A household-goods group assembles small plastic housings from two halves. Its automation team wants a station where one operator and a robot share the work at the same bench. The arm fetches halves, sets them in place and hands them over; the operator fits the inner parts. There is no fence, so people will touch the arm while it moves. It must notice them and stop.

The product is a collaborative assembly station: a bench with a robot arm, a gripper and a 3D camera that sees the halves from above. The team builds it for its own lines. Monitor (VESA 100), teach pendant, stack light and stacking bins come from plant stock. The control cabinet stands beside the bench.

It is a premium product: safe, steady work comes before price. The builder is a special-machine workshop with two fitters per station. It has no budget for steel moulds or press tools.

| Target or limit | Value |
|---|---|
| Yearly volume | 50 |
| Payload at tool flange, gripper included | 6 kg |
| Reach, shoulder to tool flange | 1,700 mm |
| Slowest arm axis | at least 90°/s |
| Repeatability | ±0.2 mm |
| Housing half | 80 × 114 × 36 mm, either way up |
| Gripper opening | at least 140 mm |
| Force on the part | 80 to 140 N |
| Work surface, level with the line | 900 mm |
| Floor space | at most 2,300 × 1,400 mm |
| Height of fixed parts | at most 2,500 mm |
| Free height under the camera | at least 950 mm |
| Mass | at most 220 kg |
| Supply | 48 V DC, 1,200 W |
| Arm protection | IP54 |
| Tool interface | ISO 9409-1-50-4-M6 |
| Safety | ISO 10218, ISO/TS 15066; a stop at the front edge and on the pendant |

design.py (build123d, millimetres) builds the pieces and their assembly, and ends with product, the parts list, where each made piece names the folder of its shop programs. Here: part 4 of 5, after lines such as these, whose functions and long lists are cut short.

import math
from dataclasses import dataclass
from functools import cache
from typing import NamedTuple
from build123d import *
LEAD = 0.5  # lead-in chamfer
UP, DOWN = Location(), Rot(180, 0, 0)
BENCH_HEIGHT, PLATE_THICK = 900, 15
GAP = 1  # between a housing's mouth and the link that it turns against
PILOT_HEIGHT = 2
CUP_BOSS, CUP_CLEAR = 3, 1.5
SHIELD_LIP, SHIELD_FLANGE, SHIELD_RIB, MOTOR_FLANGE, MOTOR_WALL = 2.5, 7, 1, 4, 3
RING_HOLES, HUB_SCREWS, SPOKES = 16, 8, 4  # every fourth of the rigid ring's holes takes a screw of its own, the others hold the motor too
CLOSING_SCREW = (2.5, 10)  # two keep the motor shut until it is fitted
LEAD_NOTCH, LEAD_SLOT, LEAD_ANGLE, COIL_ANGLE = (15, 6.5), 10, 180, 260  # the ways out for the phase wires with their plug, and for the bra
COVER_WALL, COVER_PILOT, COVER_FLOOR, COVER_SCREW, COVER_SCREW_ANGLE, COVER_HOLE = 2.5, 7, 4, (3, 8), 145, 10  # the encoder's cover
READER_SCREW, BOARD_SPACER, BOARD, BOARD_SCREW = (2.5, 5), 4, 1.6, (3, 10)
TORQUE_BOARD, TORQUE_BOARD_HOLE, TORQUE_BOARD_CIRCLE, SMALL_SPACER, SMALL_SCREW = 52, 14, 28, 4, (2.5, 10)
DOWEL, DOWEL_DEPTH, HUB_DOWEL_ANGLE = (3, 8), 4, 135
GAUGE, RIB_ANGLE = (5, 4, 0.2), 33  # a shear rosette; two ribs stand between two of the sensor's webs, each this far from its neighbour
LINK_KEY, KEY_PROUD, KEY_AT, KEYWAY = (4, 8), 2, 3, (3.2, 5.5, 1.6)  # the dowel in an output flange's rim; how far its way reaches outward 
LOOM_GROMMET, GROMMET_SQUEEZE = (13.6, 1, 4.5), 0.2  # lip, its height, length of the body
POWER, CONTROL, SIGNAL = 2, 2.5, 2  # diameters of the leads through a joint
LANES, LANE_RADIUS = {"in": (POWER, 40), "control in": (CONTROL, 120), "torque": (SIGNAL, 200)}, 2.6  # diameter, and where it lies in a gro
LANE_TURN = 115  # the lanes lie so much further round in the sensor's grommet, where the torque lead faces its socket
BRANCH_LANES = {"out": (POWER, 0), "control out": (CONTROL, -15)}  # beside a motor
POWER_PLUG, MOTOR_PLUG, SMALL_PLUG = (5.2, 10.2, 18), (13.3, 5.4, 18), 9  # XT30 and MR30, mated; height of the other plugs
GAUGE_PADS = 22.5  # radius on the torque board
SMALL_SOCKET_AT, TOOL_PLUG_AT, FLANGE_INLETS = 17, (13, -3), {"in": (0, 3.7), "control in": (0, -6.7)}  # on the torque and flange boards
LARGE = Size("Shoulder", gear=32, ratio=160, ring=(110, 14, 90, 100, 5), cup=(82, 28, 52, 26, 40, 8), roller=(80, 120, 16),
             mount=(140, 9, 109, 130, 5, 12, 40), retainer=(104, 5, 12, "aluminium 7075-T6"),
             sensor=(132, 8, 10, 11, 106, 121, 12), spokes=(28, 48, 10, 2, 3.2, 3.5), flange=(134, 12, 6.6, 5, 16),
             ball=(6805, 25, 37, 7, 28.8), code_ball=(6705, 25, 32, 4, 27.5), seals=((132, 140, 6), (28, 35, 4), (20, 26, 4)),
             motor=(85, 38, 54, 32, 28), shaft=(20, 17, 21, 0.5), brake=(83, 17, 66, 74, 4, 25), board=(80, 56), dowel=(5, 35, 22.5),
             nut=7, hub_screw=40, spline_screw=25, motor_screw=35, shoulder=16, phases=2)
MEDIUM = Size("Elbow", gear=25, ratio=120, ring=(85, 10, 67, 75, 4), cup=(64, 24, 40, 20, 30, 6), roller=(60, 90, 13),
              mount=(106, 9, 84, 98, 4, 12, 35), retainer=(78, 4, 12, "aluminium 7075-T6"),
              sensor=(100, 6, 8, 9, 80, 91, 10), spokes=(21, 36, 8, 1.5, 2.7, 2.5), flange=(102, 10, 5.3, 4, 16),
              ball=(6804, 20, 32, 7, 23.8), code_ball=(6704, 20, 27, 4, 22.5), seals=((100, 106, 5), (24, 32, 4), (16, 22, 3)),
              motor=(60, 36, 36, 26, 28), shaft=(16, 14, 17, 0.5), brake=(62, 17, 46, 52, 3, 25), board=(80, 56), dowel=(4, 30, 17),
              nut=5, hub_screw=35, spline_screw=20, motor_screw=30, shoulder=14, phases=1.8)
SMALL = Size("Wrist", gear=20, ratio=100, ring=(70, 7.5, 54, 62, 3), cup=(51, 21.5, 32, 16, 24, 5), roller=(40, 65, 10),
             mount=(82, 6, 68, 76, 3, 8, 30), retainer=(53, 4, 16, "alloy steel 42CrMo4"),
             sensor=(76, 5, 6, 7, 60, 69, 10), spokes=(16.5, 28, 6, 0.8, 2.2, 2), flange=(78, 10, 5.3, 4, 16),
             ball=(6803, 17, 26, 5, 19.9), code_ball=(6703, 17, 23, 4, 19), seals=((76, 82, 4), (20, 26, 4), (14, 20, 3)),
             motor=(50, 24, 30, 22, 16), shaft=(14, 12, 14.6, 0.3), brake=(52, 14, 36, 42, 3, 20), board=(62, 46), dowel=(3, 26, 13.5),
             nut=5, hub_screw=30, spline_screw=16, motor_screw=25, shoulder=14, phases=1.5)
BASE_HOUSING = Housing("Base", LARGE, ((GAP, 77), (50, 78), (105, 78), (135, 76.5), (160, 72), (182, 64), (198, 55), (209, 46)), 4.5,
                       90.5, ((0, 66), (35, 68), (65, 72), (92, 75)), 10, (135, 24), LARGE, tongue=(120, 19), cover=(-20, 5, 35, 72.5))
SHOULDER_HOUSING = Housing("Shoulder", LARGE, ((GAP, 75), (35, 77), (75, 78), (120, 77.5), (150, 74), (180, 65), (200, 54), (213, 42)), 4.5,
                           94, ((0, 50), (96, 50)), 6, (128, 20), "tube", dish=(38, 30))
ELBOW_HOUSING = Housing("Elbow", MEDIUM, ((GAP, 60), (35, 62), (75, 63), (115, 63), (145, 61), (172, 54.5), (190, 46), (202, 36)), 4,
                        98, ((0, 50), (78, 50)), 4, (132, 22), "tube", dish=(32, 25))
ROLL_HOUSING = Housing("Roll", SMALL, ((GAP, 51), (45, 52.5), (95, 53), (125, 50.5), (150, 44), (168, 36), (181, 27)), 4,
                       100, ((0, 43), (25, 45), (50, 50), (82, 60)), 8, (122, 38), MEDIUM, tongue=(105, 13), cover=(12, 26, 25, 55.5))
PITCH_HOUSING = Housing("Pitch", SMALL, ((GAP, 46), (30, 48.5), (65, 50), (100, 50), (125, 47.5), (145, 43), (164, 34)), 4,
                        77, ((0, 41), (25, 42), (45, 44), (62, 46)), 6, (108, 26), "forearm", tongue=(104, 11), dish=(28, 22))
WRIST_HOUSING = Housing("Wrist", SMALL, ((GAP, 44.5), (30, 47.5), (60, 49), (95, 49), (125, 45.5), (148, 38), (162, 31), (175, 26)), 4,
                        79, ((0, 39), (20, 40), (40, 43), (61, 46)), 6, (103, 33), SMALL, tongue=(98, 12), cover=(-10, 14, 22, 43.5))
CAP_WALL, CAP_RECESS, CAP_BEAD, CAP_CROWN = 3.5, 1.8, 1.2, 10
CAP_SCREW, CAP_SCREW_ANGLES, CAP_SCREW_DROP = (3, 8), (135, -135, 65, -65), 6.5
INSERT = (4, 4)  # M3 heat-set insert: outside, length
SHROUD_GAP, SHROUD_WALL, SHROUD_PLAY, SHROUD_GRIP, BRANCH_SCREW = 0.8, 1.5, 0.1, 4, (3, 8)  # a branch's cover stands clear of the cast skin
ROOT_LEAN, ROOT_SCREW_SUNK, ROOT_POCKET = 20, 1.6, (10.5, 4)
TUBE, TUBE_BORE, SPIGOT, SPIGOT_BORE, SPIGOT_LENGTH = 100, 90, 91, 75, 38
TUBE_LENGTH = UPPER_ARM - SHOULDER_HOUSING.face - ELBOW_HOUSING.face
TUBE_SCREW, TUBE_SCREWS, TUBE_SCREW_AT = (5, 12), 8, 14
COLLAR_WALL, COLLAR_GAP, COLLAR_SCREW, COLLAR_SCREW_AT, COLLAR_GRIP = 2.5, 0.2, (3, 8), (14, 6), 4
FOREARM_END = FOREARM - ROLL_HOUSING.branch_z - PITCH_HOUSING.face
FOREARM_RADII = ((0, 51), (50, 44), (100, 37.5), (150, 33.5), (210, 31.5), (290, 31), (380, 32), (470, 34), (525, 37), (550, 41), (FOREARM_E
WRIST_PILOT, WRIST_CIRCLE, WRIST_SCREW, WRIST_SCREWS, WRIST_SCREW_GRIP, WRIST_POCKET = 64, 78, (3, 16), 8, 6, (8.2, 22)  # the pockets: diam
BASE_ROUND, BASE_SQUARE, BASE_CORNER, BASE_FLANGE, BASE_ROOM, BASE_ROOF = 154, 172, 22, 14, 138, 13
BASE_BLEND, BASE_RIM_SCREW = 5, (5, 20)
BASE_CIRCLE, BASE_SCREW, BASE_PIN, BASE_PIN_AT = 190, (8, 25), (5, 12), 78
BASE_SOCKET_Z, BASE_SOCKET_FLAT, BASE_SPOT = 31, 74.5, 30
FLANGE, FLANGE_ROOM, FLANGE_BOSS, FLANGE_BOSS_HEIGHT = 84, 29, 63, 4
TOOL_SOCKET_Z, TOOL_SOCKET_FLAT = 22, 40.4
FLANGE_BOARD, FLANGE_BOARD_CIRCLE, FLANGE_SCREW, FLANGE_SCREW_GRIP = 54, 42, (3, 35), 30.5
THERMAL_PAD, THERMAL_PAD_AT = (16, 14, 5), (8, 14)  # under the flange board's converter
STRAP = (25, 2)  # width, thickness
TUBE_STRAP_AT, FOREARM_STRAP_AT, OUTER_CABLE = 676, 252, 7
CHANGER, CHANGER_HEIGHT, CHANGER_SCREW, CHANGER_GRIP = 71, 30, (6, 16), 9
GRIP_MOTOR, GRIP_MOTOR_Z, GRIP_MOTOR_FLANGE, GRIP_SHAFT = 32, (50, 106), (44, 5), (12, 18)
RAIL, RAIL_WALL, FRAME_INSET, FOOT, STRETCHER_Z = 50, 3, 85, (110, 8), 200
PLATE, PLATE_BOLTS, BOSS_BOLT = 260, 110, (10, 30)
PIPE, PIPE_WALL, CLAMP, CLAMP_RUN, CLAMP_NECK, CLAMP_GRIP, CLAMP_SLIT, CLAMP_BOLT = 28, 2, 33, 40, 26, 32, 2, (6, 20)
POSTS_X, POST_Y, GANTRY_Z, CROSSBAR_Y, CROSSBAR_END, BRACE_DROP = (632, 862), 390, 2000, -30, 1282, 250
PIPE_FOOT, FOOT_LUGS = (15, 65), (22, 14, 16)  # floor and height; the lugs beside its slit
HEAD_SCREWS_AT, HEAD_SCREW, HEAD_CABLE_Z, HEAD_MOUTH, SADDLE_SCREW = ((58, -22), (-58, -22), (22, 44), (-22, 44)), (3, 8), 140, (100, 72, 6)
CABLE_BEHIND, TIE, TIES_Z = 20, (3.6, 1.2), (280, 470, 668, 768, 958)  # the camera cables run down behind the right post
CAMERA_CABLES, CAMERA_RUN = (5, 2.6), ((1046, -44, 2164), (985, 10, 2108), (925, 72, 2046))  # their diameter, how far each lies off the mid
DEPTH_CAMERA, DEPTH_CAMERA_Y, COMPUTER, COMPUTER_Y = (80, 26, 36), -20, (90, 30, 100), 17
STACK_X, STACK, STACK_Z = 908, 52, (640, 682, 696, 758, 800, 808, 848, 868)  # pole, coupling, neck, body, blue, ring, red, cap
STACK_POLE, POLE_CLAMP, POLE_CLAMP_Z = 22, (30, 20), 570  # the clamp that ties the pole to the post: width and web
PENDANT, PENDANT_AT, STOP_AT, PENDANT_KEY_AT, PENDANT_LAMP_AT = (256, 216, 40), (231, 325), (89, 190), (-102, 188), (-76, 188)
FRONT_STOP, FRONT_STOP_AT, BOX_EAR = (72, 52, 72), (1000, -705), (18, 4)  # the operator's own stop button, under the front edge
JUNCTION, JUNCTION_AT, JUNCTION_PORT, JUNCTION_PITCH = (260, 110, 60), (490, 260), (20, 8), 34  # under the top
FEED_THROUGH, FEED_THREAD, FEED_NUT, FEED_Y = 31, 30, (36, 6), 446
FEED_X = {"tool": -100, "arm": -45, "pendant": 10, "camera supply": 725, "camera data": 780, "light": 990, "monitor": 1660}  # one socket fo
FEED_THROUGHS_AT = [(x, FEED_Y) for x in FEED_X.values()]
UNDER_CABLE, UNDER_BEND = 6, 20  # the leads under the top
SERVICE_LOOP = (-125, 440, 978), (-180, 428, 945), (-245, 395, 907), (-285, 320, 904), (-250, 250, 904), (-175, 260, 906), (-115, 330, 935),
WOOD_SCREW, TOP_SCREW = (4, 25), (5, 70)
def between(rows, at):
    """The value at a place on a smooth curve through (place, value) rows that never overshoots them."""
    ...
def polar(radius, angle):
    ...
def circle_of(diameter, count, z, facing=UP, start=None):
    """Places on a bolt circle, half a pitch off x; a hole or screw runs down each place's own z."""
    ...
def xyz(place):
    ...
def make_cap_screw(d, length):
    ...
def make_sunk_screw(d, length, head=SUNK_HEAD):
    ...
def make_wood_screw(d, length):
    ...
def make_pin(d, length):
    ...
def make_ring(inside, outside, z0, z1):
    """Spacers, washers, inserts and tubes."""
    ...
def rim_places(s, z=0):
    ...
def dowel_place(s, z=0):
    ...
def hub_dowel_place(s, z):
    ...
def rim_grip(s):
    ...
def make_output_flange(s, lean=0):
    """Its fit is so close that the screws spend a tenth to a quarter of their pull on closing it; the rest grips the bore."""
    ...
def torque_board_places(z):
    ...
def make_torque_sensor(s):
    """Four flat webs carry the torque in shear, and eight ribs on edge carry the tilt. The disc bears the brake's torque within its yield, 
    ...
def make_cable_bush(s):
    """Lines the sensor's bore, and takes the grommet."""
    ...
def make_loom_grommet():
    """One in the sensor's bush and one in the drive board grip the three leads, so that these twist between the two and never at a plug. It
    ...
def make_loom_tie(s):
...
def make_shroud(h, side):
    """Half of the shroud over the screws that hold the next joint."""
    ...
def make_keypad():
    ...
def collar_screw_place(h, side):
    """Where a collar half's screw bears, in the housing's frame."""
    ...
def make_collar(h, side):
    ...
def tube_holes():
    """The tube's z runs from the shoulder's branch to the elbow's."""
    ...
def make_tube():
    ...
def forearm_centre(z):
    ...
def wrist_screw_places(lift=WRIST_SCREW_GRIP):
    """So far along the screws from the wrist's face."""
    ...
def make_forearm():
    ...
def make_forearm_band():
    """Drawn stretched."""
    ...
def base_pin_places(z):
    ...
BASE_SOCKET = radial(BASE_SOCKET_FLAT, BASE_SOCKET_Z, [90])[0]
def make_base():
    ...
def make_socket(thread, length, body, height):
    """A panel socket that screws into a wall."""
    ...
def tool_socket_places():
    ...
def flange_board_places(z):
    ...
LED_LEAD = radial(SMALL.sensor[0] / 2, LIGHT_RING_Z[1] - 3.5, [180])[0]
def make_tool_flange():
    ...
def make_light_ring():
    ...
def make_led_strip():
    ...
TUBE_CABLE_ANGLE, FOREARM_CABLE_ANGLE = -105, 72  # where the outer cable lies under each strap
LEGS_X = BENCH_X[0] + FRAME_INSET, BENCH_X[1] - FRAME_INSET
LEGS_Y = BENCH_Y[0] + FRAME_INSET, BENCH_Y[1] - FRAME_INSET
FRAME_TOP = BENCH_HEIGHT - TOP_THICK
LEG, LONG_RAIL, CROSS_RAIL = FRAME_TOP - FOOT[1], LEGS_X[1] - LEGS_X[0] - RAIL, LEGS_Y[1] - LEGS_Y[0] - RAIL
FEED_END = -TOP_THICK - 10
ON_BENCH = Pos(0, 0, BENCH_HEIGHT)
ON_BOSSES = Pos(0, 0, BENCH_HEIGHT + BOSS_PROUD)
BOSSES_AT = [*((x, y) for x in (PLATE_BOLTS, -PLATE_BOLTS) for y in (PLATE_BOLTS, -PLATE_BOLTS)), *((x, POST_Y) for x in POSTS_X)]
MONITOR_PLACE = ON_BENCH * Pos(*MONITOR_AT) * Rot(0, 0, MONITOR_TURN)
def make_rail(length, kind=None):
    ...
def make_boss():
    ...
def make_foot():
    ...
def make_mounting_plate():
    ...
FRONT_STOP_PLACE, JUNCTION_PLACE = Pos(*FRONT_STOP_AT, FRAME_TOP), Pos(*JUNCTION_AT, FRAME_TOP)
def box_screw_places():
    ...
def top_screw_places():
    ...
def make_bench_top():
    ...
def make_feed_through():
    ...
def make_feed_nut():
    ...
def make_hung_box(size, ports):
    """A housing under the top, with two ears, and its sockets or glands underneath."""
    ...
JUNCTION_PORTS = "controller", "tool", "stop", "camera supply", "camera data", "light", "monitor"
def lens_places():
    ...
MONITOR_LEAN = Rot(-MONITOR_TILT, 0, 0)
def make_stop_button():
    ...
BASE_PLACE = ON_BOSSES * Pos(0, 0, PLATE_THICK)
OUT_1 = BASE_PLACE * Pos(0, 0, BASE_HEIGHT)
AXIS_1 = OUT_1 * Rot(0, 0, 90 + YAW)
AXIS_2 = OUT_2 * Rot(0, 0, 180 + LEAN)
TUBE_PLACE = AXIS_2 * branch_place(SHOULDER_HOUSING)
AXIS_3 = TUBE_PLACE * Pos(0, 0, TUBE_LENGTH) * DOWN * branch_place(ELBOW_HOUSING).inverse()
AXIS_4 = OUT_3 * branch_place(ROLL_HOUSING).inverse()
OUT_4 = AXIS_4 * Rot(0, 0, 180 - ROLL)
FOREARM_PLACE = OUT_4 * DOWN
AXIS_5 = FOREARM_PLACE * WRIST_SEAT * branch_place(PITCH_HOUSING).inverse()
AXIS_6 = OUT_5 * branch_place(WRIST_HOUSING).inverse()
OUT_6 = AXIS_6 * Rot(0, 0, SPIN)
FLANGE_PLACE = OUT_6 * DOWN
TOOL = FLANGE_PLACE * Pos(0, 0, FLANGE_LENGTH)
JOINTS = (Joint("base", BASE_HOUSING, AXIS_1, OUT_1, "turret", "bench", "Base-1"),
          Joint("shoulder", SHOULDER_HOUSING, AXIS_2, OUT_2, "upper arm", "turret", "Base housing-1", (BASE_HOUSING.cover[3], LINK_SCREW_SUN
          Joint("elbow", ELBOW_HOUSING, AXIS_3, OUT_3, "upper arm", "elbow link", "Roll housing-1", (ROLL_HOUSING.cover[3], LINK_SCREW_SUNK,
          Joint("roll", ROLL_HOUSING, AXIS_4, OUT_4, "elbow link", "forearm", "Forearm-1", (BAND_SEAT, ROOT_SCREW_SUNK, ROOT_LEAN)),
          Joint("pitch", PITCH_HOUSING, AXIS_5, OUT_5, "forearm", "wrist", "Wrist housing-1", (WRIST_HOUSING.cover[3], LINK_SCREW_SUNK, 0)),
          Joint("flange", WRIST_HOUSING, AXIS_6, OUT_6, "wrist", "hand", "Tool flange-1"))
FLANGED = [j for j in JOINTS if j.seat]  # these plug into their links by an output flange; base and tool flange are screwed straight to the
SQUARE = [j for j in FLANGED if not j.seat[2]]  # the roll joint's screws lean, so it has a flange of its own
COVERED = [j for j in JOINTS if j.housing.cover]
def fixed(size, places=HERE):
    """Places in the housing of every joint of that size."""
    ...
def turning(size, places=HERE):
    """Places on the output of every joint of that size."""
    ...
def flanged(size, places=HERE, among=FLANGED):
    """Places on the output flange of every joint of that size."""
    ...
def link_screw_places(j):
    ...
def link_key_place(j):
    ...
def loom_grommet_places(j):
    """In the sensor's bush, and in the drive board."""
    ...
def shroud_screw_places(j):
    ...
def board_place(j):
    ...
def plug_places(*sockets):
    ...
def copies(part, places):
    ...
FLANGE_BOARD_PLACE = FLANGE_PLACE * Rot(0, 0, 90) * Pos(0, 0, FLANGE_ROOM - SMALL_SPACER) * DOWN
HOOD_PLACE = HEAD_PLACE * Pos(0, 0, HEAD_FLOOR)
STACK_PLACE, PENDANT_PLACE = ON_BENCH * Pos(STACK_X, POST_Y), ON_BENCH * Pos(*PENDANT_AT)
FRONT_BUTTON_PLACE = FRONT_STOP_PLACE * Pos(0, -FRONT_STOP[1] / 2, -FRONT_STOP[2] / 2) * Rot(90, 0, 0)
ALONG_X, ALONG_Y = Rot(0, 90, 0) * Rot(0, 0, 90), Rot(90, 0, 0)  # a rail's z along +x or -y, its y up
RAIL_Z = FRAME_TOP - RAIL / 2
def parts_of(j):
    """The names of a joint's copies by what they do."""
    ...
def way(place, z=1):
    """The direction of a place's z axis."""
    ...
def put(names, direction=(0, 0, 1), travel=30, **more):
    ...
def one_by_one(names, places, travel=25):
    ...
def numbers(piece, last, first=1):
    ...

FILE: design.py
def joint_groups(j):
    """A joint is built, run in and calibrated on the bench, as a module. Both splines are screwed home, with liquid gasket on their faces, and greased
    before the wave generator goes in with the motor. The motor turns slowly while its screws are tightened crosswise, so that the wave generator
    centres it within the play of the shield's lip: 0.018 at most is left, from the front bearing's seat and the shaft's run-out."""
    p, s, rear, front, top = parts_of(j), j.size, way(j.frame), way(j.frame, -1), j.housing.top
    group = lambda name: f"@{j.name} {name}"
    balls = [list(rings) for rings in zip(p["bearing inner ring"], p["bearing outer ring"])]
    steps = {
        "sensor": [put(p["torque sensor"]), put(p["cable bush"], front, 20), put(p["strain gauge"], front, 15), put(p["small spacer"], front, 10), put(p["torque board"], front, 10), put(p["small board screw"], front, 15)],
        "hub": [put(p["output hub"]), put(p["hub dowel"], rear, 40), put(p["hollow shaft"], rear, 40), put(p["crossed roller inner ring"] + p["crossed roller outer ring"], front, 40), put(p["ring nut"], front, 20)],
        "rotor": [put(p["rotor shaft"]), put(p["rotor"], front, 80), put(balls[1], rear, 45)],
        "shield": [put(p["end shield"]), put(p["input seal"], front, 15), put(balls[0], rear, 15), put(p["snap ring"], rear, 8)],
        "wave generator": [put(p["wave generator"]), put(p["inner seal"], front, 8)],
        "motor": [put(p["motor housing"]), put(p["stator"], front, 55), put(p["wave spring"], front, 65), put(group("rotor"), front, 95), put(group("shield"), front, 35),
                  put(p["closing screw"], rear, 70), put(group("wave generator"), front, 30)],
        "code disc": [put(p["output code disc"]), put(p["code bearing inner ring"] + p["code bearing outer ring"], rear, 8)],
        "encoder": [put(p["encoder cover"]), put(p["encoder reader"], front, 40), put(p["reader screw"], front, 45)],
        "board": [put(p["drive board"]), put(p["power plug"] + p["motor plug"], rear, 5)],
        "cap": [put(p["cap"]), *one_by_one(p["cap insert"], [j.frame * at for at in insert_places(j.housing)], 8), put(p["cap seal"], front, 100),
                *([put("Keypad-1", rear, 10)] if j.housing is WRIST_HOUSING else [])],
        "joint": [put(p["housing"]), put(p["gear case"], front, 90), put(group("hub"), front, s.hollow_end + 10), put(p["retaining ring"], front, 30), put(p["case screw"], front, 70),
                  put(p["lip seal"], front, 10), put(group("sensor"), front, 25),
                  *(put(names, rear, top) for names in (p["circular spline"], p["spline screw"], p["flexspline"], p["hub screw"], group("motor"), p["motor screw"], p["brake"] + p["brake disc"],
                                                        p["brake screw"], p["motor code disc"], group("code disc"), group("encoder"))),
                  *one_by_one(p["encoder cover screw"], [j.frame * at for at in cover_screw_places(s, 0)], 10),
                  *(put(names, rear, 20) for names in (p["board spacer"] + p["bridge pad"], group("board"), p["board screw"])),
                  *one_by_one(p["loom grommet"], loom_grommet_places(j), 15)],
    }
    if j in FLANGED:
        steps = {"flange": [put(p["output flange"]), put(p["sensor dowel"], rear, 10), put(p["link key"], way(link_key_place(j)), 10)], **steps}
        steps["joint"] += [put(group("flange"), front, 25), put(p["rim screw"], front, 25)]
    return [{"group": f"{j.name} {name}", "steps": steps[name]} for name in steps]


def link_steps(j):
    """With these screws out, and the plugs drawn, a joint comes off its link unopened."""
    return one_by_one(parts_of(j)["link screw"], link_screw_places(j), 20)


def cap_steps(j):
    p, sides = parts_of(j), [j.frame * Rot(-90 * side, 0, 0) for side in (1, -1)]
    shroud = [*one_by_one(p["shroud"], sides, 80), *one_by_one(p["shroud screw"], shroud_screw_places(j), 12)] if j in COVERED else []
    return [{"put": p["loom tie"], "in_place": "tied"}, put(f"@{j.name} cap", way(j.frame), 130), *one_by_one(p["cap screw"], [j.frame * at for at in cap_screw_places(j.housing)], 15), *shroud]


def collar_steps(j):
    h, k = j.housing, 2 * JOINTS.index(j) - 1
    return [*(put(f"{h.name} collar {name}-1", way(j.frame * Rot(-90 * side, 0, 0)), 80) for name, side in (("left", 1), ("right", -1))),
            put(numbers("Collar screw", k + 1, k), way(j.frame * collar_screw_place(h, 1)), 30)]


def joint_joins(j):
    """Glue on a round seat is retaining compound; on the code discs a weak grade, which lets go when warmed."""
    p = parts_of(j)
    pairs = (("sensor dowel", "seat", "press"), ("link key", "seat", "press"), ("hub dowel", "output hub", "press"), ("hollow shaft", "output hub", "press"), ("crossed roller inner ring", "output hub", "press"),
             ("lip seal", "housing", "press"), ("input seal", "end shield", "press"), ("inner seal", "wave generator", "press"),
             ("stator", "motor housing", "glue"), ("rotor", "rotor shaft", "glue"), ("wave generator", "rotor shaft", "press"), ("bearing inner ring", "rotor shaft", "press"),
             ("motor code disc", "rotor shaft", "glue"), ("output code disc", "hollow shaft", "glue"), ("code bearing inner ring", "output code disc", "press"),
             ("strain gauge", "torque sensor", "glue"), ("cable bush", "torque sensor", "glue"), ("bridge pad", "encoder cover", "glue"), ("loom tie", "encoder cover", "tie"),
             ("power plug", "drive board", "solder"), ("motor plug", "drive board", "solder"), ("cap seal", "cap", "glue"), ("cap insert", "cap", "press"))  # the inserts are melted in
    grommets = [[name, p[other][0], "press"] for name, other in zip(p["loom grommet"], ("cable bush", "drive board"))]
    return [[name, p[other][0], how] for piece, other, how in pairs for name in p[piece]] + grommets


OUTPUT_SIDE = ("torque sensor", "cable bush", "output flange", "rim screw", "link screw", "ring nut", "output hub", "hub dowel", "hollow shaft", "crossed roller inner ring", "flexspline", "hub screw",
               "output code disc", "code bearing inner ring", "torque board", "small spacer", "small board screw", "strain gauge", "sensor dowel", "link key", "link", "seat")
ROTOR_SIDE = "wave generator", "inner seal", "rotor", "rotor shaft", "bearing inner ring", "brake disc", "motor code disc"


def joint_bodies():
    bodies = {}
    for j in JOINTS:
        for piece, names in parts_of(j).items():
            for k, name in enumerate(names):
                turns = piece in OUTPUT_SIDE or (piece, k) == ("loom grommet", 0)
                body = bodies.setdefault(j.other if turns else f"{j.name} rotor" if piece in ROTOR_SIDE else j.body, [])
                body += [name] * (name not in body)
    return bodies


# ---------------------------------------------------------------- cables
# Power: a flat pair of ETFE wires of 1.3 mm2; through the last joint, to the flange board, of 0.33 mm2. Control: five of 0.2 mm2.
TOOL_LEAD, GAUGE_LEAD = 1.2, 0.6  # a flat row of eight of 0.25 mm2; three twisted enamelled wires
READER_LEAD, KEYPAD_LEAD = 1, 1.2  # a flat row of seven; a pair
KEYPAD_COIL = (15, 5)  # radius and drop of the coil that lets the cap be lifted 130 with its keypad plugged in
SHAFT_MOUTH, BRANCH_BEND = 12, 28  # where the lanes begin ahead of a joint; the widest bend into a branch


def through(body, frame, *stations):
    """Points of a cable in a frame, each (place, direction)."""
    return [[body, xyz(frame * Pos(*at)), [round(v, 4) for v in Plane(frame).from_local_coords(Vector(to).normalized()) - frame.position]] for at, to in stations]


def flowing(*points):
    """A cable laid smoothly through (body, place) points."""
    at = [place.position for _, place in points]
    return [[body, xyz(place), [round(v, 4) for v in ((at[min(k + 1, len(at) - 1)] - at[k]).normalized() + (at[k] - at[max(k - 1, 0)]).normalized()).normalized()]]
            if 0 < k < len(at) - 1 else [body, xyz(place), [round(v, 4) for v in (at[1] - at[0] if k == 0 else at[k] - at[k - 1]).normalized()]] for k, (body, place) in enumerate(points)]


def backward(points):
    return [[body, at, [-v for v in to]] for body, at, to in points[::-1]]


def bend(diameter):
    return 3 * diameter + 0.5


def beside_motor(s):
    return max(s.board[0] / 2 + 2.2, s.motor[0] / 2 + MOTOR_WALL + 2.5)


def arch(start, end, height, diameter, floor=0):
    """Stations up from a board's face at start, over, and down into a plug of that height at end; floor: where the lead ends over the board."""
    start, end, small = Vector(*start), Vector(*end), bend(diameter)
    over, span, apex = (end - start).normalized(), (end - start).length, height + small
    large, up = min(span - small, apex), Vector(0, 0, 1)
    stations = [(start, up), (start + up * (apex - large), up), (start + over * large + up * apex, over), (end - over * small + up * apex, over), (end + up * height, -up), (end + up * floor, -up)]
    return [(tuple(at), tuple(to)) for k, (at, to) in enumerate(stations) if k == 0 or (at - stations[k - 1][0]).length > 0.5]


def to_socket(j, start, socket, diameter):
    tall = {"in": POWER_PLUG[2], "out": POWER_PLUG[2], "motor": MOTOR_PLUG[2]}.get(socket, 0)
    return through(j.body, j.frame * Pos(0, 0, j.size.board_z + BOARD), *arch(start, socket_at(j.size, socket), tall or SMALL_PLUG, diameter, tall))


def swerve(start, end):
    """Stations of two like arcs, from one line along z to another."""
    start, end = Vector(*start), Vector(*end)
    chord, along = (end - start).normalized(), Vector(0, 0, math.copysign(1, end.Z - start.Z))
    return [(tuple(start), tuple(along)), (tuple((start + end) / 2), tuple(2 * chord.dot(along) * chord - along)), (tuple(end), tuple(along))]


def front_lane(socket, z):
    """In the output's frame."""
    return (*polar(LANE_RADIUS, LANES[socket][1] + LANE_TURN), z)


def up_the_shaft(j, socket, mouth=SHAFT_MOUTH):
    """From the link that the joint turns against, through both grommets and the hollow shaft, where the leads wind round each other, to a socket."""
    (diameter, angle), up, turned = LANES[socket], (0, 0, 1), Plane(j.frame.inverse() * j.output).x_dir
    z0, z1 = LOOM_GROMMET[2] - PILOT_HEIGHT, j.size.board_z + BOARD - LOOM_GROMMET[2]
    twist = (math.degrees(math.atan2(turned.Y, turned.X)) + LANE_TURN + 180) % 360 - 180
    lead = -LANE_RADIUS * math.radians(twist) / (z1 - z0)
    wound = [through(body, j.frame * Rot(0, 0, angle + twist * (1 - share)), ((LANE_RADIUS, 0, z0 + share * (z1 - z0)), (0, lead, 1)))[0] for body, share in ((j.other, 1 / 3), (j.body, 2 / 3))]
    front = through(j.other, j.output, *((front_lane(socket, z), up) for z in ([-mouth] if mouth else []) + [z0]))
    return front + wound + through(j.body, j.frame, ((*polar(LANE_RADIUS, angle), z1), up)) + to_socket(j, polar(LANE_RADIUS, angle), socket, diameter)


def into_the_branch(j, socket):
    """From the drive board, under the tie, down beside the motor, and round the bend into the branch."""
    (diameter, angle), h, s, down = BRANCH_LANES[socket], j.housing, j.size, (0, 0, -1)
    edge, tied, (x, y) = (polar(radius, angle) for radius in (beside_motor(s), s.cover_bore / 2 + COVER_WALL + CONTROL / 2, s.motor[0] / 2 + MOTOR_WALL + 2.5))
    turn = min(h.face - SHAFT_MOUTH - x, s.tie_z - h.branch_z, BRANCH_BEND)
    stations = [*swerve((*edge, s.board_z + BOARD), (*tied, s.tie_z + TIE[0]))[1:], ((*tied, s.tie_z), down)]
    if h.branch_z + turn < s.tie_z:
        stations.append(((x, y, h.branch_z + turn), down))
    if h.carries in ("tube", "forearm"):
        stations.append(((x + turn, math.copysign(LANE_RADIUS, y), h.branch_z), (1, 0, 0)))
    elif h.branch_z + turn == s.tie_z:
        stations.append(((x + turn, y, h.branch_z), (1, 0, 0)))
    return backward(to_socket(j, edge, socket, diameter)) + through(j.body, j.frame, *stations)


def reader_lead(j):
    """Out through the gap under the drive board and round its edge, so that it is plugged in once the board is screwed down."""
    s, (x, y), up = j.size, socket_at(j.size, "reader"), (0, 0, 1)
    angle, start, edge, gap = math.degrees(math.atan2(y, x)), math.hypot(x, y), s.board[0] / 2, s.cover_end + BOARD_SPACER / 2
    first, second = gap - s.floor_z - 1.5, s.board_z + BOARD - gap
    return through(j.body, j.frame * Rot(0, 0, angle), ((start, 0, s.floor_z + 1.5), up), ((start + first, 0, gap), (1, 0, 0)), ((edge - 1, 0, gap), (1, 0, 0))) + to_socket(
        j, polar(edge - 1 + second, angle), "encoder", READER_LEAD)


def joint_cables(j):
    s, r = j.size, beside_motor(j.size)
    start, rise, up = s.motor[0] / 2 - 3, s.brake_z - s.stator_end + 5, (0, 0, 1)
    slope = 2 * math.atan((r - start) / rise)
    phases = through(j.body, j.frame * Rot(0, 0, LEAD_ANGLE), ((start, 0, s.stator_end), up), (((start + r) / 2, 0, s.stator_end + rise / 2), (math.sin(slope), 0, math.cos(slope))), ((r, 0, s.stator_end + rise), up))
    coil = through(j.body, j.frame * Rot(0, 0, COIL_ANGLE), ((s.brake[0] / 2, 0, s.brake_end - 8), (1, 0, 0)), ((r, 0, s.brake_end - 8 + r - s.brake[0] / 2), up))
    board, turn = -PILOT_HEIGHT - SMALL_SPACER - BOARD, bend(SIGNAL)
    bridge = through(j.other, j.output * Rot(0, 0, 180 / SPOKES), ((0, -SMALL_SOCKET_AT, board - SIGNAL), (0, 1, 0)), ((0, -LANE_RADIUS - turn, board - SIGNAL), (0, 1, 0)), ((0, -LANE_RADIUS, board - SIGNAL + turn), up))
    gauges = [through(j.other, j.output, *swerve(xyz(at * Pos(0, 0, GAUGE[2])), (*polar(GAUGE_PADS, 360 * k / SPOKES), board + BOARD))) for k, at in enumerate(gauge_places(s))]
    return [*({"d": GAUGE_LEAD, "finish": "white plastic", "through": lead} for lead in gauges),
            {"d": s.phases, "finish": "orange plastic", "through": phases + to_socket(j, polar(r, LEAD_ANGLE), "motor", s.phases)},
            {"d": SIGNAL, "finish": "red plastic", "through": coil + to_socket(j, polar(r, COIL_ANGLE), "brake", SIGNAL)},
            {"d": READER_LEAD, "finish": "grey plastic", "through": reader_lead(j)},
            {"d": SIGNAL, "finish": "blue plastic", "through": bridge + up_the_shaft(j, "torque", 0)}]


def harness(inward, onward, side):
    """One of the two looms from the base's socket, from board to board, out to the tool flange."""
    base, shoulder, elbow, roll, pitch, flange = JOINTS
    shaft, branch, aside = (lambda j: up_the_shaft(j, inward)), (lambda j: into_the_branch(j, onward)), side * LANE_RADIUS
    inlet = through("bench", BASE_PLACE, ((-aside, BASE_SOCKET_FLAT - 6, BASE_SOCKET_Z), (0, -1, 0)), ((-aside, 20, BASE_SOCKET_Z), (0, -1, 0)))
    tube = through("upper arm", TUBE_PLACE, *(((0, aside, z), (0, 0, 1)) for z in (40, TUBE_LENGTH / 2, TUBE_LENGTH - 40)))
    slope = lambda z: (forearm_centre(z + 1) - forearm_centre(z - 1), 0, 2)
    forearm = through("forearm", FOREARM_PLACE, *((tuple(Vector(forearm_centre(z), 0, z) + polar(aside, 180 * z / FOREARM_END - 90)), slope(z)) for z in range(60, FOREARM_END, 80)))
    plug = Vector(xyz(OUT_6.inverse() * FLANGE_BOARD_PLACE * Pos(*FLANGE_INLETS[inward], BOARD)))
    outlet = through("hand", OUT_6, (tuple(plug), (0, 0, 1)), *swerve(plug + (0, 0, SMALL_PLUG), front_lane(inward, -PILOT_HEIGHT)))
    runs = (inlet + shaft(base), branch(base) + shaft(shoulder), branch(shoulder) + tube + backward(branch(elbow)), backward(shaft(elbow)) + backward(branch(roll)),
            backward(shaft(roll)) + forearm + backward(branch(pitch)), backward(shaft(pitch)) + backward(branch(flange)), backward(outlet + up_the_shaft(flange, inward, 0)))
    return [{"d": LANES[inward][0], "finish": "black plastic" if side > 0 else "yellow plastic", "through": run} for run in runs]


def keypad_lead():
    """Out from the cap's middle, one turn and a quarter under its crown, and down into the socket."""
    (radius, drop), (x, y), down, turn = KEYPAD_COIL, socket_at(SMALL, "keypad"), (0, 0, -1), bend(KEYPAD_LEAD) + 0.5
    start, seat, board = math.degrees(math.atan2(y, x)) - 205, WRIST_HOUSING.top - 1.5, SMALL.board_z + BOARD
    z = WRIST_HOUSING.top - CAP_WALL - turn
    stem = through("wrist", AXIS_6 * Rot(0, 0, start), ((0, 0, seat), down), ((0, 0, z + turn), down), ((turn, 0, z), (1, 0, 0)), ((turn + radius / 2, radius / 2, z), (0, 1, 0)))
    coil = [through("wrist", AXIS_6 * Rot(0, 0, start + 90 * (k + 1)), ((radius, 0, z - drop * k / 5), (0, 1, 0)))[0] for k in range(6)]
    return stem + coil + through("wrist", AXIS_6, ((x, y, z - drop - 6.5), down), ((x, y, board), down))


def hand_leads():
    board, led = FLANGE_ROOM - SMALL_SPACER - BOARD, xyz(LED_LEAD)
    over, turn = SMALL_PLUG + bend(TOOL_LEAD), bend(TOOL_LEAD)
    tools = [through("hand", FLANGE_BOARD_PLACE * Pos(0, 0, BOARD), ((side * TOOL_PLUG_AT[0], TOOL_PLUG_AT[1], 0), (0, 0, 1)), ((side * TOOL_PLUG_AT[0], TOOL_PLUG_AT[1], SMALL_PLUG), (0, 0, 1)),
                     ((side * (TOOL_PLUG_AT[0] + turn), TOOL_PLUG_AT[1], over), (side, 0, 0)), ((side * (TOOL_SOCKET_FLAT - 9), 0, board - TOOL_SOCKET_Z + 2), (side, 0, -0.8))) for side in (1, -1)]
    lamp = through("hand", FLANGE_PLACE, (led, (1, 0, 0)), ((led[0] + 7, 0, led[2]), (1, 0, 0)), ((led[0] + 11.5, 0, led[2] + 4), (0.3, 0, 1)), ((-SMALL_SOCKET_AT, 0, board), (0.3, 0, 1)))
    grip = through("hand", TOOL, ((0, 0, CHANGER_HEIGHT + 2), (0, 0, 1)), ((0, 0, GRIP_MOTOR_Z[0]), (0, 0, 1)))
    return [{"d": d, "finish": "grey plastic", "through": lead} for d, lead in ((TOOL_LEAD, tools[0]), (TOOL_LEAD, tools[1]), (1, lamp), (KEYPAD_LEAD, keypad_lead()), (SIGNAL, grip))]


def outer_cables():
    bench = lambda *points: [("bench", Pos(*at)) for at in points]
    into = lambda name: [("bench", ON_BENCH * Pos(FEED_X[name], FEED_Y, z)) for z in (45, 3)]
    strap = TUBE_STRAP_AT - SHOULDER_HOUSING.face
    by_tube = lambda z, radius: ("upper arm", TUBE_PLACE * Pos(*polar(radius, TUBE_CABLE_ANGLE), z))
    by_forearm = lambda z, angle, lift: ("forearm", FOREARM_PLACE * Pos(forearm_centre(z), 0, z) * Pos(*polar(between(FOREARM_RADII, max(z, 0)) + lift, angle)))
    under, eye = STRAP[1] + OUTER_CABLE / 2 + 0.5, TUBE / 2 + STRAP[1] + OUTER_CABLE / 2 + 0.5
    tool = flowing(*into("tool")[::-1], *bench(*SERVICE_LOOP), *(("upper arm", TUBE_PLACE * Pos(*at)) for at in ((-165, -45, -75), (-104, -80, -5), (-52, -72, 105))),
                   by_tube(300, 69), by_tube(465, 58), by_tube(strap - 30, eye), by_tube(strap + 30, eye), by_tube(strap + 100, 68),
                   ("upper arm", AXIS_3 * Pos(*polar(72, 90), 110)), ("upper arm", AXIS_3 * Pos(*polar(72, 145), 85)), ("upper arm", AXIS_3 * Pos(*polar(72, 195), 45)),
                   ("elbow link", AXIS_4 * Pos(35, -68, 95)), by_forearm(-40, -82, 10), by_forearm(30, -62, 6), by_forearm(100, -18, 8), by_forearm(170, 25, 8), by_forearm(FOREARM_STRAP_AT - 8, FOREARM_CABLE_ANGLE, under),
                   by_forearm(FOREARM_STRAP_AT + STRAP[0] + 8, FOREARM_CABLE_ANGLE, under), by_forearm(350, 52, 10), by_forearm(435, -18, 16), by_forearm(505, -29, 44), by_forearm(571, -20, 52),
                   by_forearm(630, -4, 54), *(("wrist", AXIS_6 * Pos(*at)) for at in ((226, -62, 71), (184, -125, 69), (130, -135, 62), (66, -105, 39), (-5, -60, 8))),
                   *(("hand", TOOL * Pos(*at)) for at in ((-46, -62, -28), (-30, -88, -8), (-3, -72, 8), (0, -CHANGER / 2 - 4, 10))))
    x, top = POSTS_X[1], GANTRY_Z + PIPE
    down = sorted((POLE_CLAMP_Z, *TIES_Z, TIES_Z[0] - 60), reverse=True)
    camera = [flowing(("bench", HOOD_PLACE * Pos(-COMPUTER[0] / 2 + 12, COMPUTER_Y + k, COMPUTER[2])), ("bench", HOOD_PLACE * Pos(-42, k + 6, HEAD_CABLE_Z - 8)), ("bench", HOOD_PLACE * Pos(-70, k, HEAD_CABLE_Z)),
                      *(("bench", Pos(*at) * Pos(*polar(k, 45))) for at in CAMERA_RUN),
                      *bench((x + 32 + k, 135, top - 16), (x + 24 + k, 260, GANTRY_Z), (x + 18 + k, POST_Y + 36, GANTRY_Z - 45), *((x + k, POST_Y + CABLE_BEHIND, BENCH_HEIGHT + z) for z in down)), *into(name))
              for k, name in ((CAMERA_CABLES[1], "camera data"), (-CAMERA_CABLES[1], "camera supply"))]
    pendant = flowing(("bench", PENDANT_PLACE * Pos(-PENDANT[0] / 2 - 18, PENDANT[2] / 2, 150)), *bench((45, 348, 1046), (14, 374, 1030), (9, 420, 998)), *into("pendant"))
    monitor = flowing(("bench", MONITOR_PLACE * MONITOR_LEAN * Pos(-70, 32, -100)), *bench((1432, 175, 1120), (1492, 225, 1064), (1571, 285, 1003), (1625, 360, 960), (1650, 425, 962)), *into("monitor"))
    light = flowing(("bench", STACK_PLACE * Pos(0, STACK_POLE / 2, 70)), *bench((STACK_X + 8, POST_Y + 40, 975), (955, POST_Y + 56, 980)), *into("light"))
    depth = flowing(("bench", HOOD_PLACE * Pos(0, DEPTH_CAMERA_Y, DEPTH_CAMERA[2])), ("bench", HOOD_PLACE * Pos(0, DEPTH_CAMERA_Y + 4, 52)), ("bench", HOOD_PLACE * Pos(0, COMPUTER_Y - COMPUTER[1] / 2, 62)))
    faces = [flowing(("bench", HOOD_PLACE * at * Pos(0, 0, -14)), ("bench", HOOD_PLACE * Pos(8, -25, z + 4)), ("bench", HOOD_PLACE * Pos(14, COMPUTER_Y - COMPUTER[1] / 2, z))) for at, z in zip(lens_places(), (75, 92))]
    supply = flowing(("bench", BASE_PLACE * BASE_SOCKET * Pos(0, 0, 8)), *bench((0, 135, BASE_PLACE.position.Z + BASE_SOCKET_Z), (-8, 230, 912), (-25, 290, 908), (-40, 332, 930), (-45, 356, 972), (-45, 396, 998), (-45, 435, 980)), *into("arm"))
    return [{"d": d, "finish": "black rubber", "through": run} for d, run in (
        (OUTER_CABLE, tool), *((CAMERA_CABLES[0], run) for run in camera), (9, pendant), (6, monitor), (5, light), (3, depth), (2, faces[0]), (2, faces[1]), (11, supply), *under_the_top())]


def pair_ties():
    """Three ties hold the camera's two cables together between head and boom."""
    along, radius = Vector(CAMERA_RUN[2]) - CAMERA_RUN[0], sum(CAMERA_CABLES) - 1.8
    turn = [((*polar(radius, angle), angle / 180), (*polar(1, angle + 90), 0)) for angle in range(0, 361, 90)]
    return [{"d": 1.5, "finish": "black plastic", "through": through("bench", Plane(origin=at, z_dir=along).location, *turn, ((radius, 9, 2), (0, 1, 0)))} for at in CAMERA_RUN]


def under_the_top():
    """From five of the bench's sockets, and from the front stop, to the junction box, each at a level of its own. The arm's and the pendant's sockets go straight to the controller."""
    starts = {"stop": FRONT_STOP_PLACE * Pos(0, 0, -FRONT_STOP[2] - JUNCTION_PORT[1]), **{name: ON_BENCH * Pos(x, FEED_Y, FEED_END) for name, x in FEED_X.items()}}
    leads, up = [], Vector(0, 0, 1)
    for k, name in list(enumerate(JUNCTION_PORTS))[1:]:
        start, end = starts[name].position, (JUNCTION_PLACE * Pos((k - len(JUNCTION_PORTS) // 2) * JUNCTION_PITCH, 0, -JUNCTION[2] - JUNCTION_PORT[1])).position
        along, z = Vector(end.X - start.X, end.Y - start.Y).normalized(), end.Z - 2 * UNDER_BEND - (UNDER_CABLE + 1) * (len(JUNCTION_PORTS) - k)
        first, last = Vector(start.X, start.Y, z), Vector(end.X, end.Y, z)
        stations = (start, -up), (first + UNDER_BEND * up, -up), (first + UNDER_BEND * along, along), (last - UNDER_BEND * along, along), (last + UNDER_BEND * up, up), (end, up)
        leads.append((UNDER_CABLE, through("bench", Location(), *((tuple(at), tuple(to)) for at, to in stations))))
    return leads


if __name__ == "__main__":
    assembly = Compound(children=[
        *copies(make_foot(), [Pos(x, y, 0) for x in LEGS_X for y in LEGS_Y]),  # Foot plate
        *copies(make_rail(LEG), [Pos(x, y, FOOT[1]) for x in LEGS_X for y in LEGS_Y]),  # Leg

        Pos(LEGS_X[0] + RAIL / 2, LEGS_Y[0], RAIL_Z) * ALONG_X * make_rail(LONG_RAIL, "top"),  # Long rail-1
        Pos(LEGS_X[0] + RAIL / 2, LEGS_Y[1], RAIL_Z) * ALONG_X * make_rail(LONG_RAIL, "posts"),  # Post rail-1
        Pos(LEGS_X[0] + RAIL / 2, LEGS_Y[1], STRETCHER_Z) * ALONG_X * make_rail(LONG_RAIL),  # Stretcher-1
        *copies(make_rail(CROSS_RAIL), [Pos(x, LEGS_Y[1] - RAIL / 2, z) * ALONG_Y for x in LEGS_X for z in (RAIL_Z, STRETCHER_Z)]),  # Cross rail
        Pos(POSTS_X[1], LEGS_Y[1] - RAIL / 2, RAIL_Z) * ALONG_Y * make_rail(CROSS_RAIL),  # Cross rail-5
        *copies(make_rail(CROSS_RAIL, "arm"), [Pos(x, LEGS_Y[1] - RAIL / 2, RAIL_Z) * ALONG_Y for x in (PLATE_BOLTS, -PLATE_BOLTS)]),  # Arm rail
        *copies(make_boss(), [ON_BOSSES * Pos(*at) for at in BOSSES_AT]),  # Boss
        ON_BENCH * make_bench_top(),  # Bench top-1
        *copies(make_wood_screw(*TOP_SCREW), top_screw_places()),  # Top screw
        *copies(make_feed_through(), [ON_BENCH * Pos(*at) for at in FEED_THROUGHS_AT]),  # Feed through
        *copies(make_feed_nut(), [Pos(*at, FRAME_TOP) * DOWN for at in FEED_THROUGHS_AT]),  # Feed through nut
        JUNCTION_PLACE * make_hung_box(JUNCTION, len(JUNCTION_PORTS)),  # Junction box-1
        FRONT_STOP_PLACE * make_hung_box(FRONT_STOP, 1),  # Front stop box-1
        FRONT_BUTTON_PLACE * make_stop_button(),  # Front stop button-1
        *copies(make_wood_screw(*WOOD_SCREW), box_screw_places()),  # Box screw
        ON_BOSSES * make_mounting_plate(),  # Mounting plate-1
        *copies(make_cap_screw(*BOSS_BOLT), [ON_BOSSES * Pos(*at, PLATE_THICK if k < 4 else PIPE_FOOT[0]) for k, at in enumerate(BOSSES_AT)]),  # Boss bolt
        *copies(make_pin(*BASE_PIN), [BASE_PLACE * at for at in base_pin_places(BASE_PIN[1] / 2)]),  # Base pin
        BASE_PLACE * make_base(),  # Base-1
        *copies(make_cap_screw(*BASE_SCREW), [BASE_PLACE * at for at in circle_of(BASE_CIRCLE, 4, BASE_FLANGE)]),  # Base screw
        BASE_PLACE * BASE_SOCKET * make_socket(20, 6, 26, 16),  # Base socket-1
        AXIS_1 * make_housing(BASE_HOUSING),  # Base housing-1
        AXIS_1 * make_cap(BASE_HOUSING),  # Base cap-1
        AXIS_1 * make_cap_seal(BASE_HOUSING),  # Base cap seal-1
        *copies(make_cap_screw(*BASE_RIM_SCREW), [OUT_1 * at * DOWN for at in rim_places(LARGE, -BASE_ROOF)]),  # Base rim screw
        AXIS_1 * make_shroud(BASE_HOUSING, 1),  # Base shroud left-1
        AXIS_1 * make_shroud(BASE_HOUSING, -1),  # Base shroud right-1
        AXIS_2 * make_housing(SHOULDER_HOUSING),  # Shoulder housing-1
        AXIS_2 * make_cap(SHOULDER_HOUSING),  # Shoulder cap-1
        AXIS_2 * make_cap_seal(SHOULDER_HOUSING),  # Shoulder cap seal-1
        AXIS_2 * make_collar(SHOULDER_HOUSING, 1),  # Shoulder collar left-1
        AXIS_2 * make_collar(SHOULDER_HOUSING, -1),  # Shoulder collar right-1
        TUBE_PLACE * make_tube(),  # Upper arm tube-1
        *copies(make_sunk_screw(*TUBE_SCREW), [TUBE_PLACE * at for at in tube_holes()[0].places]),  # Tube screw
        AXIS_3 * make_housing(ELBOW_HOUSING),  # Elbow housing-1
        AXIS_3 * make_cap(ELBOW_HOUSING),  # Elbow cap-1
        AXIS_3 * make_cap_seal(ELBOW_HOUSING),  # Elbow cap seal-1
        AXIS_3 * make_collar(ELBOW_HOUSING, 1),  # Elbow collar left-1
        AXIS_3 * make_collar(ELBOW_HOUSING, -1),  # Elbow collar right-1
        *copies(make_cap_screw(*COLLAR_SCREW), [j.frame * collar_screw_place(j.housing, side) for j in JOINTS[1:3] for side in (1, -1)]),  # Collar screw
        AXIS_4 * make_housing(ROLL_HOUSING),  # Roll housing-1
        AXIS_4 * make_cap(ROLL_HOUSING),  # Roll cap-1
        AXIS_4 * make_cap_seal(ROLL_HOUSING),  # Roll cap seal-1
        AXIS_4 * make_shroud(ROLL_HOUSING, 1),  # Roll shroud left-1
        AXIS_4 * make_shroud(ROLL_HOUSING, -1),  # Roll shroud right-1
        FOREARM_PLACE * make_forearm(),  # Forearm-1
        FOREARM_PLACE * make_forearm_band(),  # Forearm band-1
        FOREARM_PLACE * wrist_dowel_place(UP) * Pos(0, 0, DOWEL_DEPTH - DOWEL[1]) * make_pin(*DOWEL),  # Forearm dowel-1
        *copies(make_sunk_screw(*WRIST_SCREW), [FOREARM_PLACE * at for at in wrist_screw_places()]),  # Forearm screw
        AXIS_5 * make_housing(PITCH_HOUSING),  # Pitch housing-1
        AXIS_5 * make_cap(PITCH_HOUSING),  # Pitch cap-1
        AXIS_5 * make_cap_seal(PITCH_HOUSING),  # Pitch cap seal-1
        AXIS_6 * make_housing(WRIST_HOUSING),  # Wrist housing-1
        AXIS_6 * make_cap(WRIST_HOUSING),  # Wrist cap-1
        AXIS_6 * make_cap_seal(WRIST_HOUSING),  # Wrist cap seal-1
        AXIS_6 * make_shroud(WRIST_HOUSING, 1),  # Wrist shroud left-1
        AXIS_6 * make_shroud(WRIST_HOUSING, -1),  # Wrist shroud right-1
        *copies(make_sunk_screw(*BRANCH_SCREW), [at for j in COVERED for at in shroud_screw_places(j)]),  # Shroud screw
        AXIS_6 * Pos(0, 0, WRIST_HOUSING.top - 1.5) * make_keypad(),  # Keypad-1
        *copies(make_ring(CAP_SCREW[0], INSERT[0], -INSERT[1], 0), [j.frame * at for j in JOINTS for at in insert_places(j.housing)]),  # Cap insert
        *copies(make_sunk_screw(*CAP_SCREW), [j.frame * at for j in JOINTS for at in cap_screw_places(j.housing)]),  # Cap screw
        FLANGE_PLACE * make_tool_flange(),  # Tool flange-1
        *copies(make_cap_screw(*FLANGE_SCREW), [FLANGE_PLACE * at for at in rim_places(SMALL, FLANGE_SCREW_GRIP)]),  # Flange screw
        FLANGE_PLACE * make_led_strip(),  # LED strip-1
        FLANGE_PLACE * make_light_ring(),  # Light ring-1
        *copies(make_socket(12, 9, 14, 7), [FLANGE_PLACE * at for at in tool_socket_places()]),  # Tool socket
        FLANGE_BOARD_PLACE * make_flange_board(),  # Flange board-1
        FLANGE_BOARD_PLACE * make_thermal_pad(THERMAL_PAD, THERMAL_PAD_AT, SMALL_SPACER),  # Thermal pad-1
        *copies(make_torque_board(), turning(None, [Rot(0, 0, 180 / SPOKES) * Pos(0, 0, -PILOT_HEIGHT - SMALL_SPACER) * DOWN])),  # Torque board
        *copies(make_ring(2.7, 5, 0, SMALL_SPACER), turning(None, torque_board_places(-PILOT_HEIGHT)) + [FLANGE_PLACE * at for at in flange_board_places(FLANGE_ROOM)]),  # Small spacer
        *copies(make_cap_screw(*SMALL_SCREW), turning(None, torque_board_places(-PILOT_HEIGHT - SMALL_SPACER - BOARD)) + [FLANGE_PLACE * at for at in flange_board_places(FLANGE_ROOM - SMALL_SPACER - BOARD)]),  # Small board screw
        *copies(make_gauge(), [j.output * at for j in JOINTS for at in gauge_places(j.size)]),  # Strain gauge
        *copies(make_pin(*DOWEL), [j.output * at for j in JOINTS for at in dowel_place(j.size, -DOWEL_DEPTH)]),  # Sensor dowel
        *copies(make_ring(3.2, 5.5, -BOARD_SPACER, 0), [j.frame * at for j in JOINTS for at in board_places(j.size, j.size.board_z)]),  # Board spacer
        *copies(make_cap_screw(*BOARD_SCREW), [j.frame * at for j in JOINTS for at in board_places(j.size, j.size.board_z + BOARD)]),  # Board screw
        *copies(make_cap_screw(*CLOSING_SCREW), [j.frame * at for j in JOINTS for at in closing_screw_places(j.size, motor_screw_z(j.size))]),  # Closing screw
        *copies(make_cap_screw(*READER_SCREW), [j.frame * at for j in JOINTS for at in reader_screw_places(j.size, j.size.reader_z)]),  # Reader screw
        *copies(make_sunk_screw(*COVER_SCREW), [j.frame * at for j in JOINTS for at in cover_screw_places(j.size, j.size.cover_bore / 2 + COVER_WALL)]),  # Encoder cover screw
        *copies(make_drive_board(LARGE), [board_place(j) for j in JOINTS[:3]]),  # Large drive board
        *copies(make_drive_board(SMALL), [board_place(j) for j in JOINTS[3:]]),  # Small drive board
        *copies(make_bridge_pad(), [board_place(j) for j in JOINTS[:3]]),  # Bridge pad
        *copies(make_plug(POWER_PLUG), plug_places("in", "out")),  # Power plug
        *copies(make_plug(MOTOR_PLUG), plug_places("motor")),  # Motor plug
        *copies(make_loom_grommet(), [at for j in JOINTS for at in loom_grommet_places(j)]),  # Loom grommet
        *copies(make_pin(*LINK_KEY), [link_key_place(j) for j in FLANGED]),  # Link key
        *copies(make_output_flange(LARGE), flanged(LARGE)),  # Shoulder output flange
        *copies(make_sunk_screw(*LARGE.flange[3:]), [at for j in FLANGED if j.size is LARGE for at in link_screw_places(j)]),  # Shoulder link screw
        *copies(make_cap_screw(LARGE.mount[4], LARGE.sensor[6]), flanged(LARGE, [at * DOWN for at in rim_places(LARGE, -rim_grip(LARGE))])),  # Shoulder rim screw
        *copies(make_torque_sensor(LARGE), turning(LARGE)),  # Shoulder torque sensor
        *copies(make_cable_bush(LARGE), turning(LARGE)),  # Shoulder cable bush
        *copies(make_output_hub(LARGE), turning(LARGE)),  # Shoulder output hub
        *copies(make_ring_nut(LARGE), turning(LARGE)),  # Shoulder ring nut
        *copies(make_pin(*LARGE.dowel[:2]), turning(LARGE, hub_dowel_place(LARGE, LARGE.cup_z + CUP_BOSS - LARGE.dowel[1]))),  # Shoulder hub dowel
        *copies(make_hollow_shaft(LARGE), turning(LARGE)),  # Shoulder hollow shaft
        *copies(make_roller_ring(LARGE, False), turning(LARGE)),  # Shoulder crossed roller inner ring
        *copies(make_roller_ring(LARGE, True), fixed(LARGE)),  # Shoulder crossed roller outer ring
        *copies(make_gear_case(LARGE), fixed(LARGE)),  # Shoulder gear case
        *copies(make_retaining_ring(LARGE), fixed(LARGE)),  # Shoulder retaining ring
        *copies(make_cap_screw(LARGE.mount[4], LARGE.mount[6]), fixed(LARGE, mount_places(LARGE, LARGE.retainer_z))),  # Shoulder case screw
        *copies(make_lip_seal(LARGE.seals[0], GAP + LEAD), fixed(LARGE)),  # Shoulder lip seal
        *copies(make_flexspline(LARGE), turning(LARGE)),  # Shoulder flexspline
        *copies(make_cap_screw(LARGE.cup[5], LARGE.hub_screw), turning(LARGE, circle_of(LARGE.cup[4], HUB_SCREWS, LARGE.cup_z + CUP_BOSS))),  # Shoulder hub screw
        *copies(make_circular_spline(LARGE), fixed(LARGE)),  # Shoulder circular spline
        *copies(make_cap_screw(LARGE.ring[4], LARGE.spline_screw), fixed(LARGE, spline_screw_places(LARGE, LARGE.ring_end))),  # Shoulder spline screw
        *copies(make_wave_generator(LARGE), fixed(LARGE)),  # Shoulder wave generator
        *copies(make_lip_seal(LARGE.seals[1], 0), fixed(LARGE, gear_seal_places(LARGE)[:1])),  # Shoulder input seal
        *copies(make_lip_seal(LARGE.seals[2], 0), fixed(LARGE, gear_seal_places(LARGE)[1:])),  # Shoulder inner seal
        *copies(make_end_shield(LARGE), fixed(LARGE)),  # Shoulder end shield
        *copies(make_snap_ring(LARGE), fixed(LARGE)),  # Shoulder snap ring
        *copies(make_motor_housing(LARGE), fixed(LARGE)),  # Shoulder motor housing
        *copies(make_cap_screw(LARGE.ring[4], LARGE.motor_screw), fixed(LARGE, motor_screw_places(LARGE, motor_screw_z(LARGE)))),  # Shoulder motor screw
        *copies(make_stator(LARGE), fixed(LARGE)),  # Shoulder stator
        *copies(make_rotor(LARGE), fixed(LARGE)),  # Shoulder rotor
        *copies(make_rotor_shaft(LARGE), fixed(LARGE)),  # Shoulder rotor shaft
        *copies(make_ball_ring(LARGE.ball, False), fixed(LARGE, ball_places(LARGE))),  # Shoulder bearing inner ring
        *copies(make_ball_ring(LARGE.ball, True), fixed(LARGE, ball_places(LARGE))),  # Shoulder bearing outer ring
        *copies(make_wave_spring(LARGE), fixed(LARGE)),  # Shoulder wave spring
        *copies(make_brake(LARGE), fixed(LARGE)),  # Shoulder brake
        *copies(make_brake_disc(LARGE), fixed(LARGE)),  # Shoulder brake disc
        *copies(make_cap_screw(*LARGE.brake[4:]), fixed(LARGE, brake_places(LARGE, LARGE.brake_end))),  # Shoulder brake screw
        *copies(make_motor_code_disc(LARGE), fixed(LARGE)),  # Shoulder motor code disc
        *copies(make_output_code_disc(LARGE), turning(LARGE)),  # Shoulder output code disc
        *copies(make_ball_ring(LARGE.code_ball, False), turning(LARGE, [Pos(0, 0, LARGE.floor_z)])),  # Shoulder code bearing inner ring
        *copies(make_ball_ring(LARGE.code_ball, True), fixed(LARGE, [Pos(0, 0, LARGE.floor_z)])),  # Shoulder code bearing outer ring
        *copies(make_encoder_reader(LARGE), fixed(LARGE)),  # Shoulder encoder reader
        *copies(make_encoder_cover(LARGE), fixed(LARGE)),  # Shoulder encoder cover
        *copies(make_loom_tie(LARGE), fixed(LARGE)),  # Shoulder loom tie
        *copies(make_output_flange(MEDIUM), flanged(MEDIUM)),  # Elbow output flange
        *copies(make_sunk_screw(*MEDIUM.flange[3:]), [at for j in FLANGED if j.size is MEDIUM for at in link_screw_places(j)]),  # Elbow link screw
        *copies(make_cap_screw(MEDIUM.mount[4], MEDIUM.sensor[6]), flanged(MEDIUM, [at * DOWN for at in rim_places(MEDIUM, -rim_grip(MEDIUM))])),  # Elbow rim screw
        *copies(make_torque_sensor(MEDIUM), turning(MEDIUM)),  # Elbow torque sensor
        *copies(make_cable_bush(MEDIUM), turning(MEDIUM)),  # Elbow cable bush
        *copies(make_output_hub(MEDIUM), turning(MEDIUM)),  # Elbow output hub
        *copies(make_ring_nut(MEDIUM), turning(MEDIUM)),  # Elbow ring nut
        *copies(make_pin(*MEDIUM.dowel[:2]), turning(MEDIUM, hub_dowel_place(MEDIUM, MEDIUM.cup_z + CUP_BOSS - MEDIUM.dowel[1]))),  # Elbow hub dowel
        *copies(make_hollow_shaft(MEDIUM), turning(MEDIUM)),  # Elbow hollow shaft
        *copies(make_roller_ring(MEDIUM, False), turning(MEDIUM)),  # Elbow crossed roller inner ring
        *copies(make_roller_ring(MEDIUM, True), fixed(MEDIUM)),  # Elbow crossed roller outer ring
        *copies(make_gear_case(MEDIUM), fixed(MEDIUM)),  # Elbow gear case
        *copies(make_retaining_ring(MEDIUM), fixed(MEDIUM)),  # Elbow retaining ring
        *copies(make_cap_screw(MEDIUM.mount[4], MEDIUM.mount[6]), fixed(MEDIUM, mount_places(MEDIUM, MEDIUM.retainer_z))),  # Elbow case screw
        *copies(make_lip_seal(MEDIUM.seals[0], GAP + LEAD), fixed(MEDIUM)),  # Elbow lip seal
        *copies(make_flexspline(MEDIUM), turning(MEDIUM)),  # Elbow flexspline
        *copies(make_cap_screw(MEDIUM.cup[5], MEDIUM.hub_screw), turning(MEDIUM, circle_of(MEDIUM.cup[4], HUB_SCREWS, MEDIUM.cup_z + CUP_BOSS))),  # Elbow hub screw
        *copies(make_circular_spline(MEDIUM), fixed(MEDIUM)),  # Elbow circular spline
        *copies(make_cap_screw(MEDIUM.ring[4], MEDIUM.spline_screw), fixed(MEDIUM, spline_screw_places(MEDIUM, MEDIUM.ring_end))),  # Elbow spline screw
        *copies(make_wave_generator(MEDIUM), fixed(MEDIUM)),  # Elbow wave generator
        *copies(make_lip_seal(MEDIUM.seals[1], 0), fixed(MEDIUM, gear_seal_places(MEDIUM)[:1])),  # Elbow input seal
        *copies(make_lip_seal(MEDIUM.seals[2], 0), fixed(MEDIUM, gear_seal_places(MEDIUM)[1:])),  # Elbow inner seal
        *copies(make_end_shield(MEDIUM), fixed(MEDIUM)),  # Elbow end shield
        *copies(make_snap_ring(MEDIUM), fixed(MEDIUM)),  # Elbow snap ring
        *copies(make_motor_housing(MEDIUM), fixed(MEDIUM)),  # Elbow motor housing
        *copies(make_cap_screw(MEDIUM.ring[4], MEDIUM.motor_screw), fixed(MEDIUM, motor_screw_places(MEDIUM, motor_screw_z(MEDIUM)))),  # Elbow motor screw
        *copies(make_stator(MEDIUM), fixed(MEDIUM)),  # Elbow stator
        *copies(make_rotor(MEDIUM), fixed(MEDIUM)),  # Elbow rotor
        *copies(make_rotor_shaft(MEDIUM), fixed(MEDIUM)),  # Elbow rotor shaft
        *copies(make_ball_ring(MEDIUM.ball, False), fixed(MEDIUM, ball_places(MEDIUM))),  # Elbow bearing inner ring
        *copies(make_ball_ring(MEDIUM.ball, True), fixed(MEDIUM, ball_places(MEDIUM))),  # Elbow bearing outer ring
        *copies(make_wave_spring(MEDIUM), fixed(MEDIUM)),  # Elbow wave spring
        *copies(make_brake(MEDIUM), fixed(MEDIUM)),  # Elbow brake
        *copies(make_brake_disc(MEDIUM), fixed(MEDIUM)),  # Elbow brake disc
        *copies(make_cap_screw(*MEDIUM.brake[4:]), fixed(MEDIUM, brake_places(MEDIUM, MEDIUM.brake_end))),  # Elbow brake screw
        *copies(make_motor_code_disc(MEDIUM), fixed(MEDIUM)),  # Elbow motor code disc
        *copies(make_output_code_disc(MEDIUM), turning(MEDIUM)),  # Elbow output code disc
        *copies(make_ball_ring(MEDIUM.code_ball, False), turning(MEDIUM, [Pos(0, 0, MEDIUM.floor_z)])),  # Elbow code bearing inner ring
        *copies(make_ball_ring(MEDIUM.code_ball, True), fixed(MEDIUM, [Pos(0, 0, MEDIUM.floor_z)])),  # Elbow code bearing outer ring
        *copies(make_encoder_reader(MEDIUM), fixed(MEDIUM)),  # Elbow encoder reader
        *copies(make_encoder_cover(MEDIUM), fixed(MEDIUM)),  # Elbow encoder cover
        *copies(make_loom_tie(MEDIUM), fixed(MEDIUM)),  # Elbow loom tie
        OUT_4 * make_output_flange(SMALL, ROOT_LEAN),  # Roll output flange-1
        *copies(make_output_flange(SMALL), flanged(SMALL, among=SQUARE)),  # Wrist output flange
        *copies(make_sunk_screw(*SMALL.flange[3:]), [at for j in FLANGED if j.size is SMALL for at in link_screw_places(j)]),  # Wrist link screw
        *copies(make_cap_screw(SMALL.mount[4], SMALL.sensor[6]), flanged(SMALL, [at * DOWN for at in rim_places(SMALL, -rim_grip(SMALL))])),  # Wrist rim screw
        *copies(make_torque_sensor(SMALL), turning(SMALL)),  # Wrist torque sensor
        *copies(make_cable_bush(SMALL), turning(SMALL)),  # Wrist cable bush
        *copies(make_output_hub(SMALL), turning(SMALL)),  # Wrist output hub
        *copies(make_ring_nut(SMALL), turning(SMALL)),  # Wrist ring nut
        *copies(make_pin(*SMALL.dowel[:2]), turning(SMALL, hub_dowel_place(SMALL, SMALL.cup_z + CUP_BOSS - SMALL.dowel[1]))),  # Wrist hub dowel
        *copies(make_hollow_shaft(SMALL), turning(SMALL)),  # Wrist hollow shaft
        *copies(make_roller_ring(SMALL, False), turning(SMALL)),  # Wrist crossed roller inner ring
        *copies(make_roller_ring(SMALL, True), fixed(SMALL)),  # Wrist crossed roller outer ring
        *copies(make_gear_case(SMALL), fixed(SMALL)),  # Wrist gear case
        *copies(make_retaining_ring(SMALL), fixed(SMALL)),  # Wrist retaining ring
        *copies(make_cap_screw(SMALL.mount[4], SMALL.mount[6]), fixed(SMALL, mount_places(SMALL, SMALL.retainer_z))),  # Wrist case screw
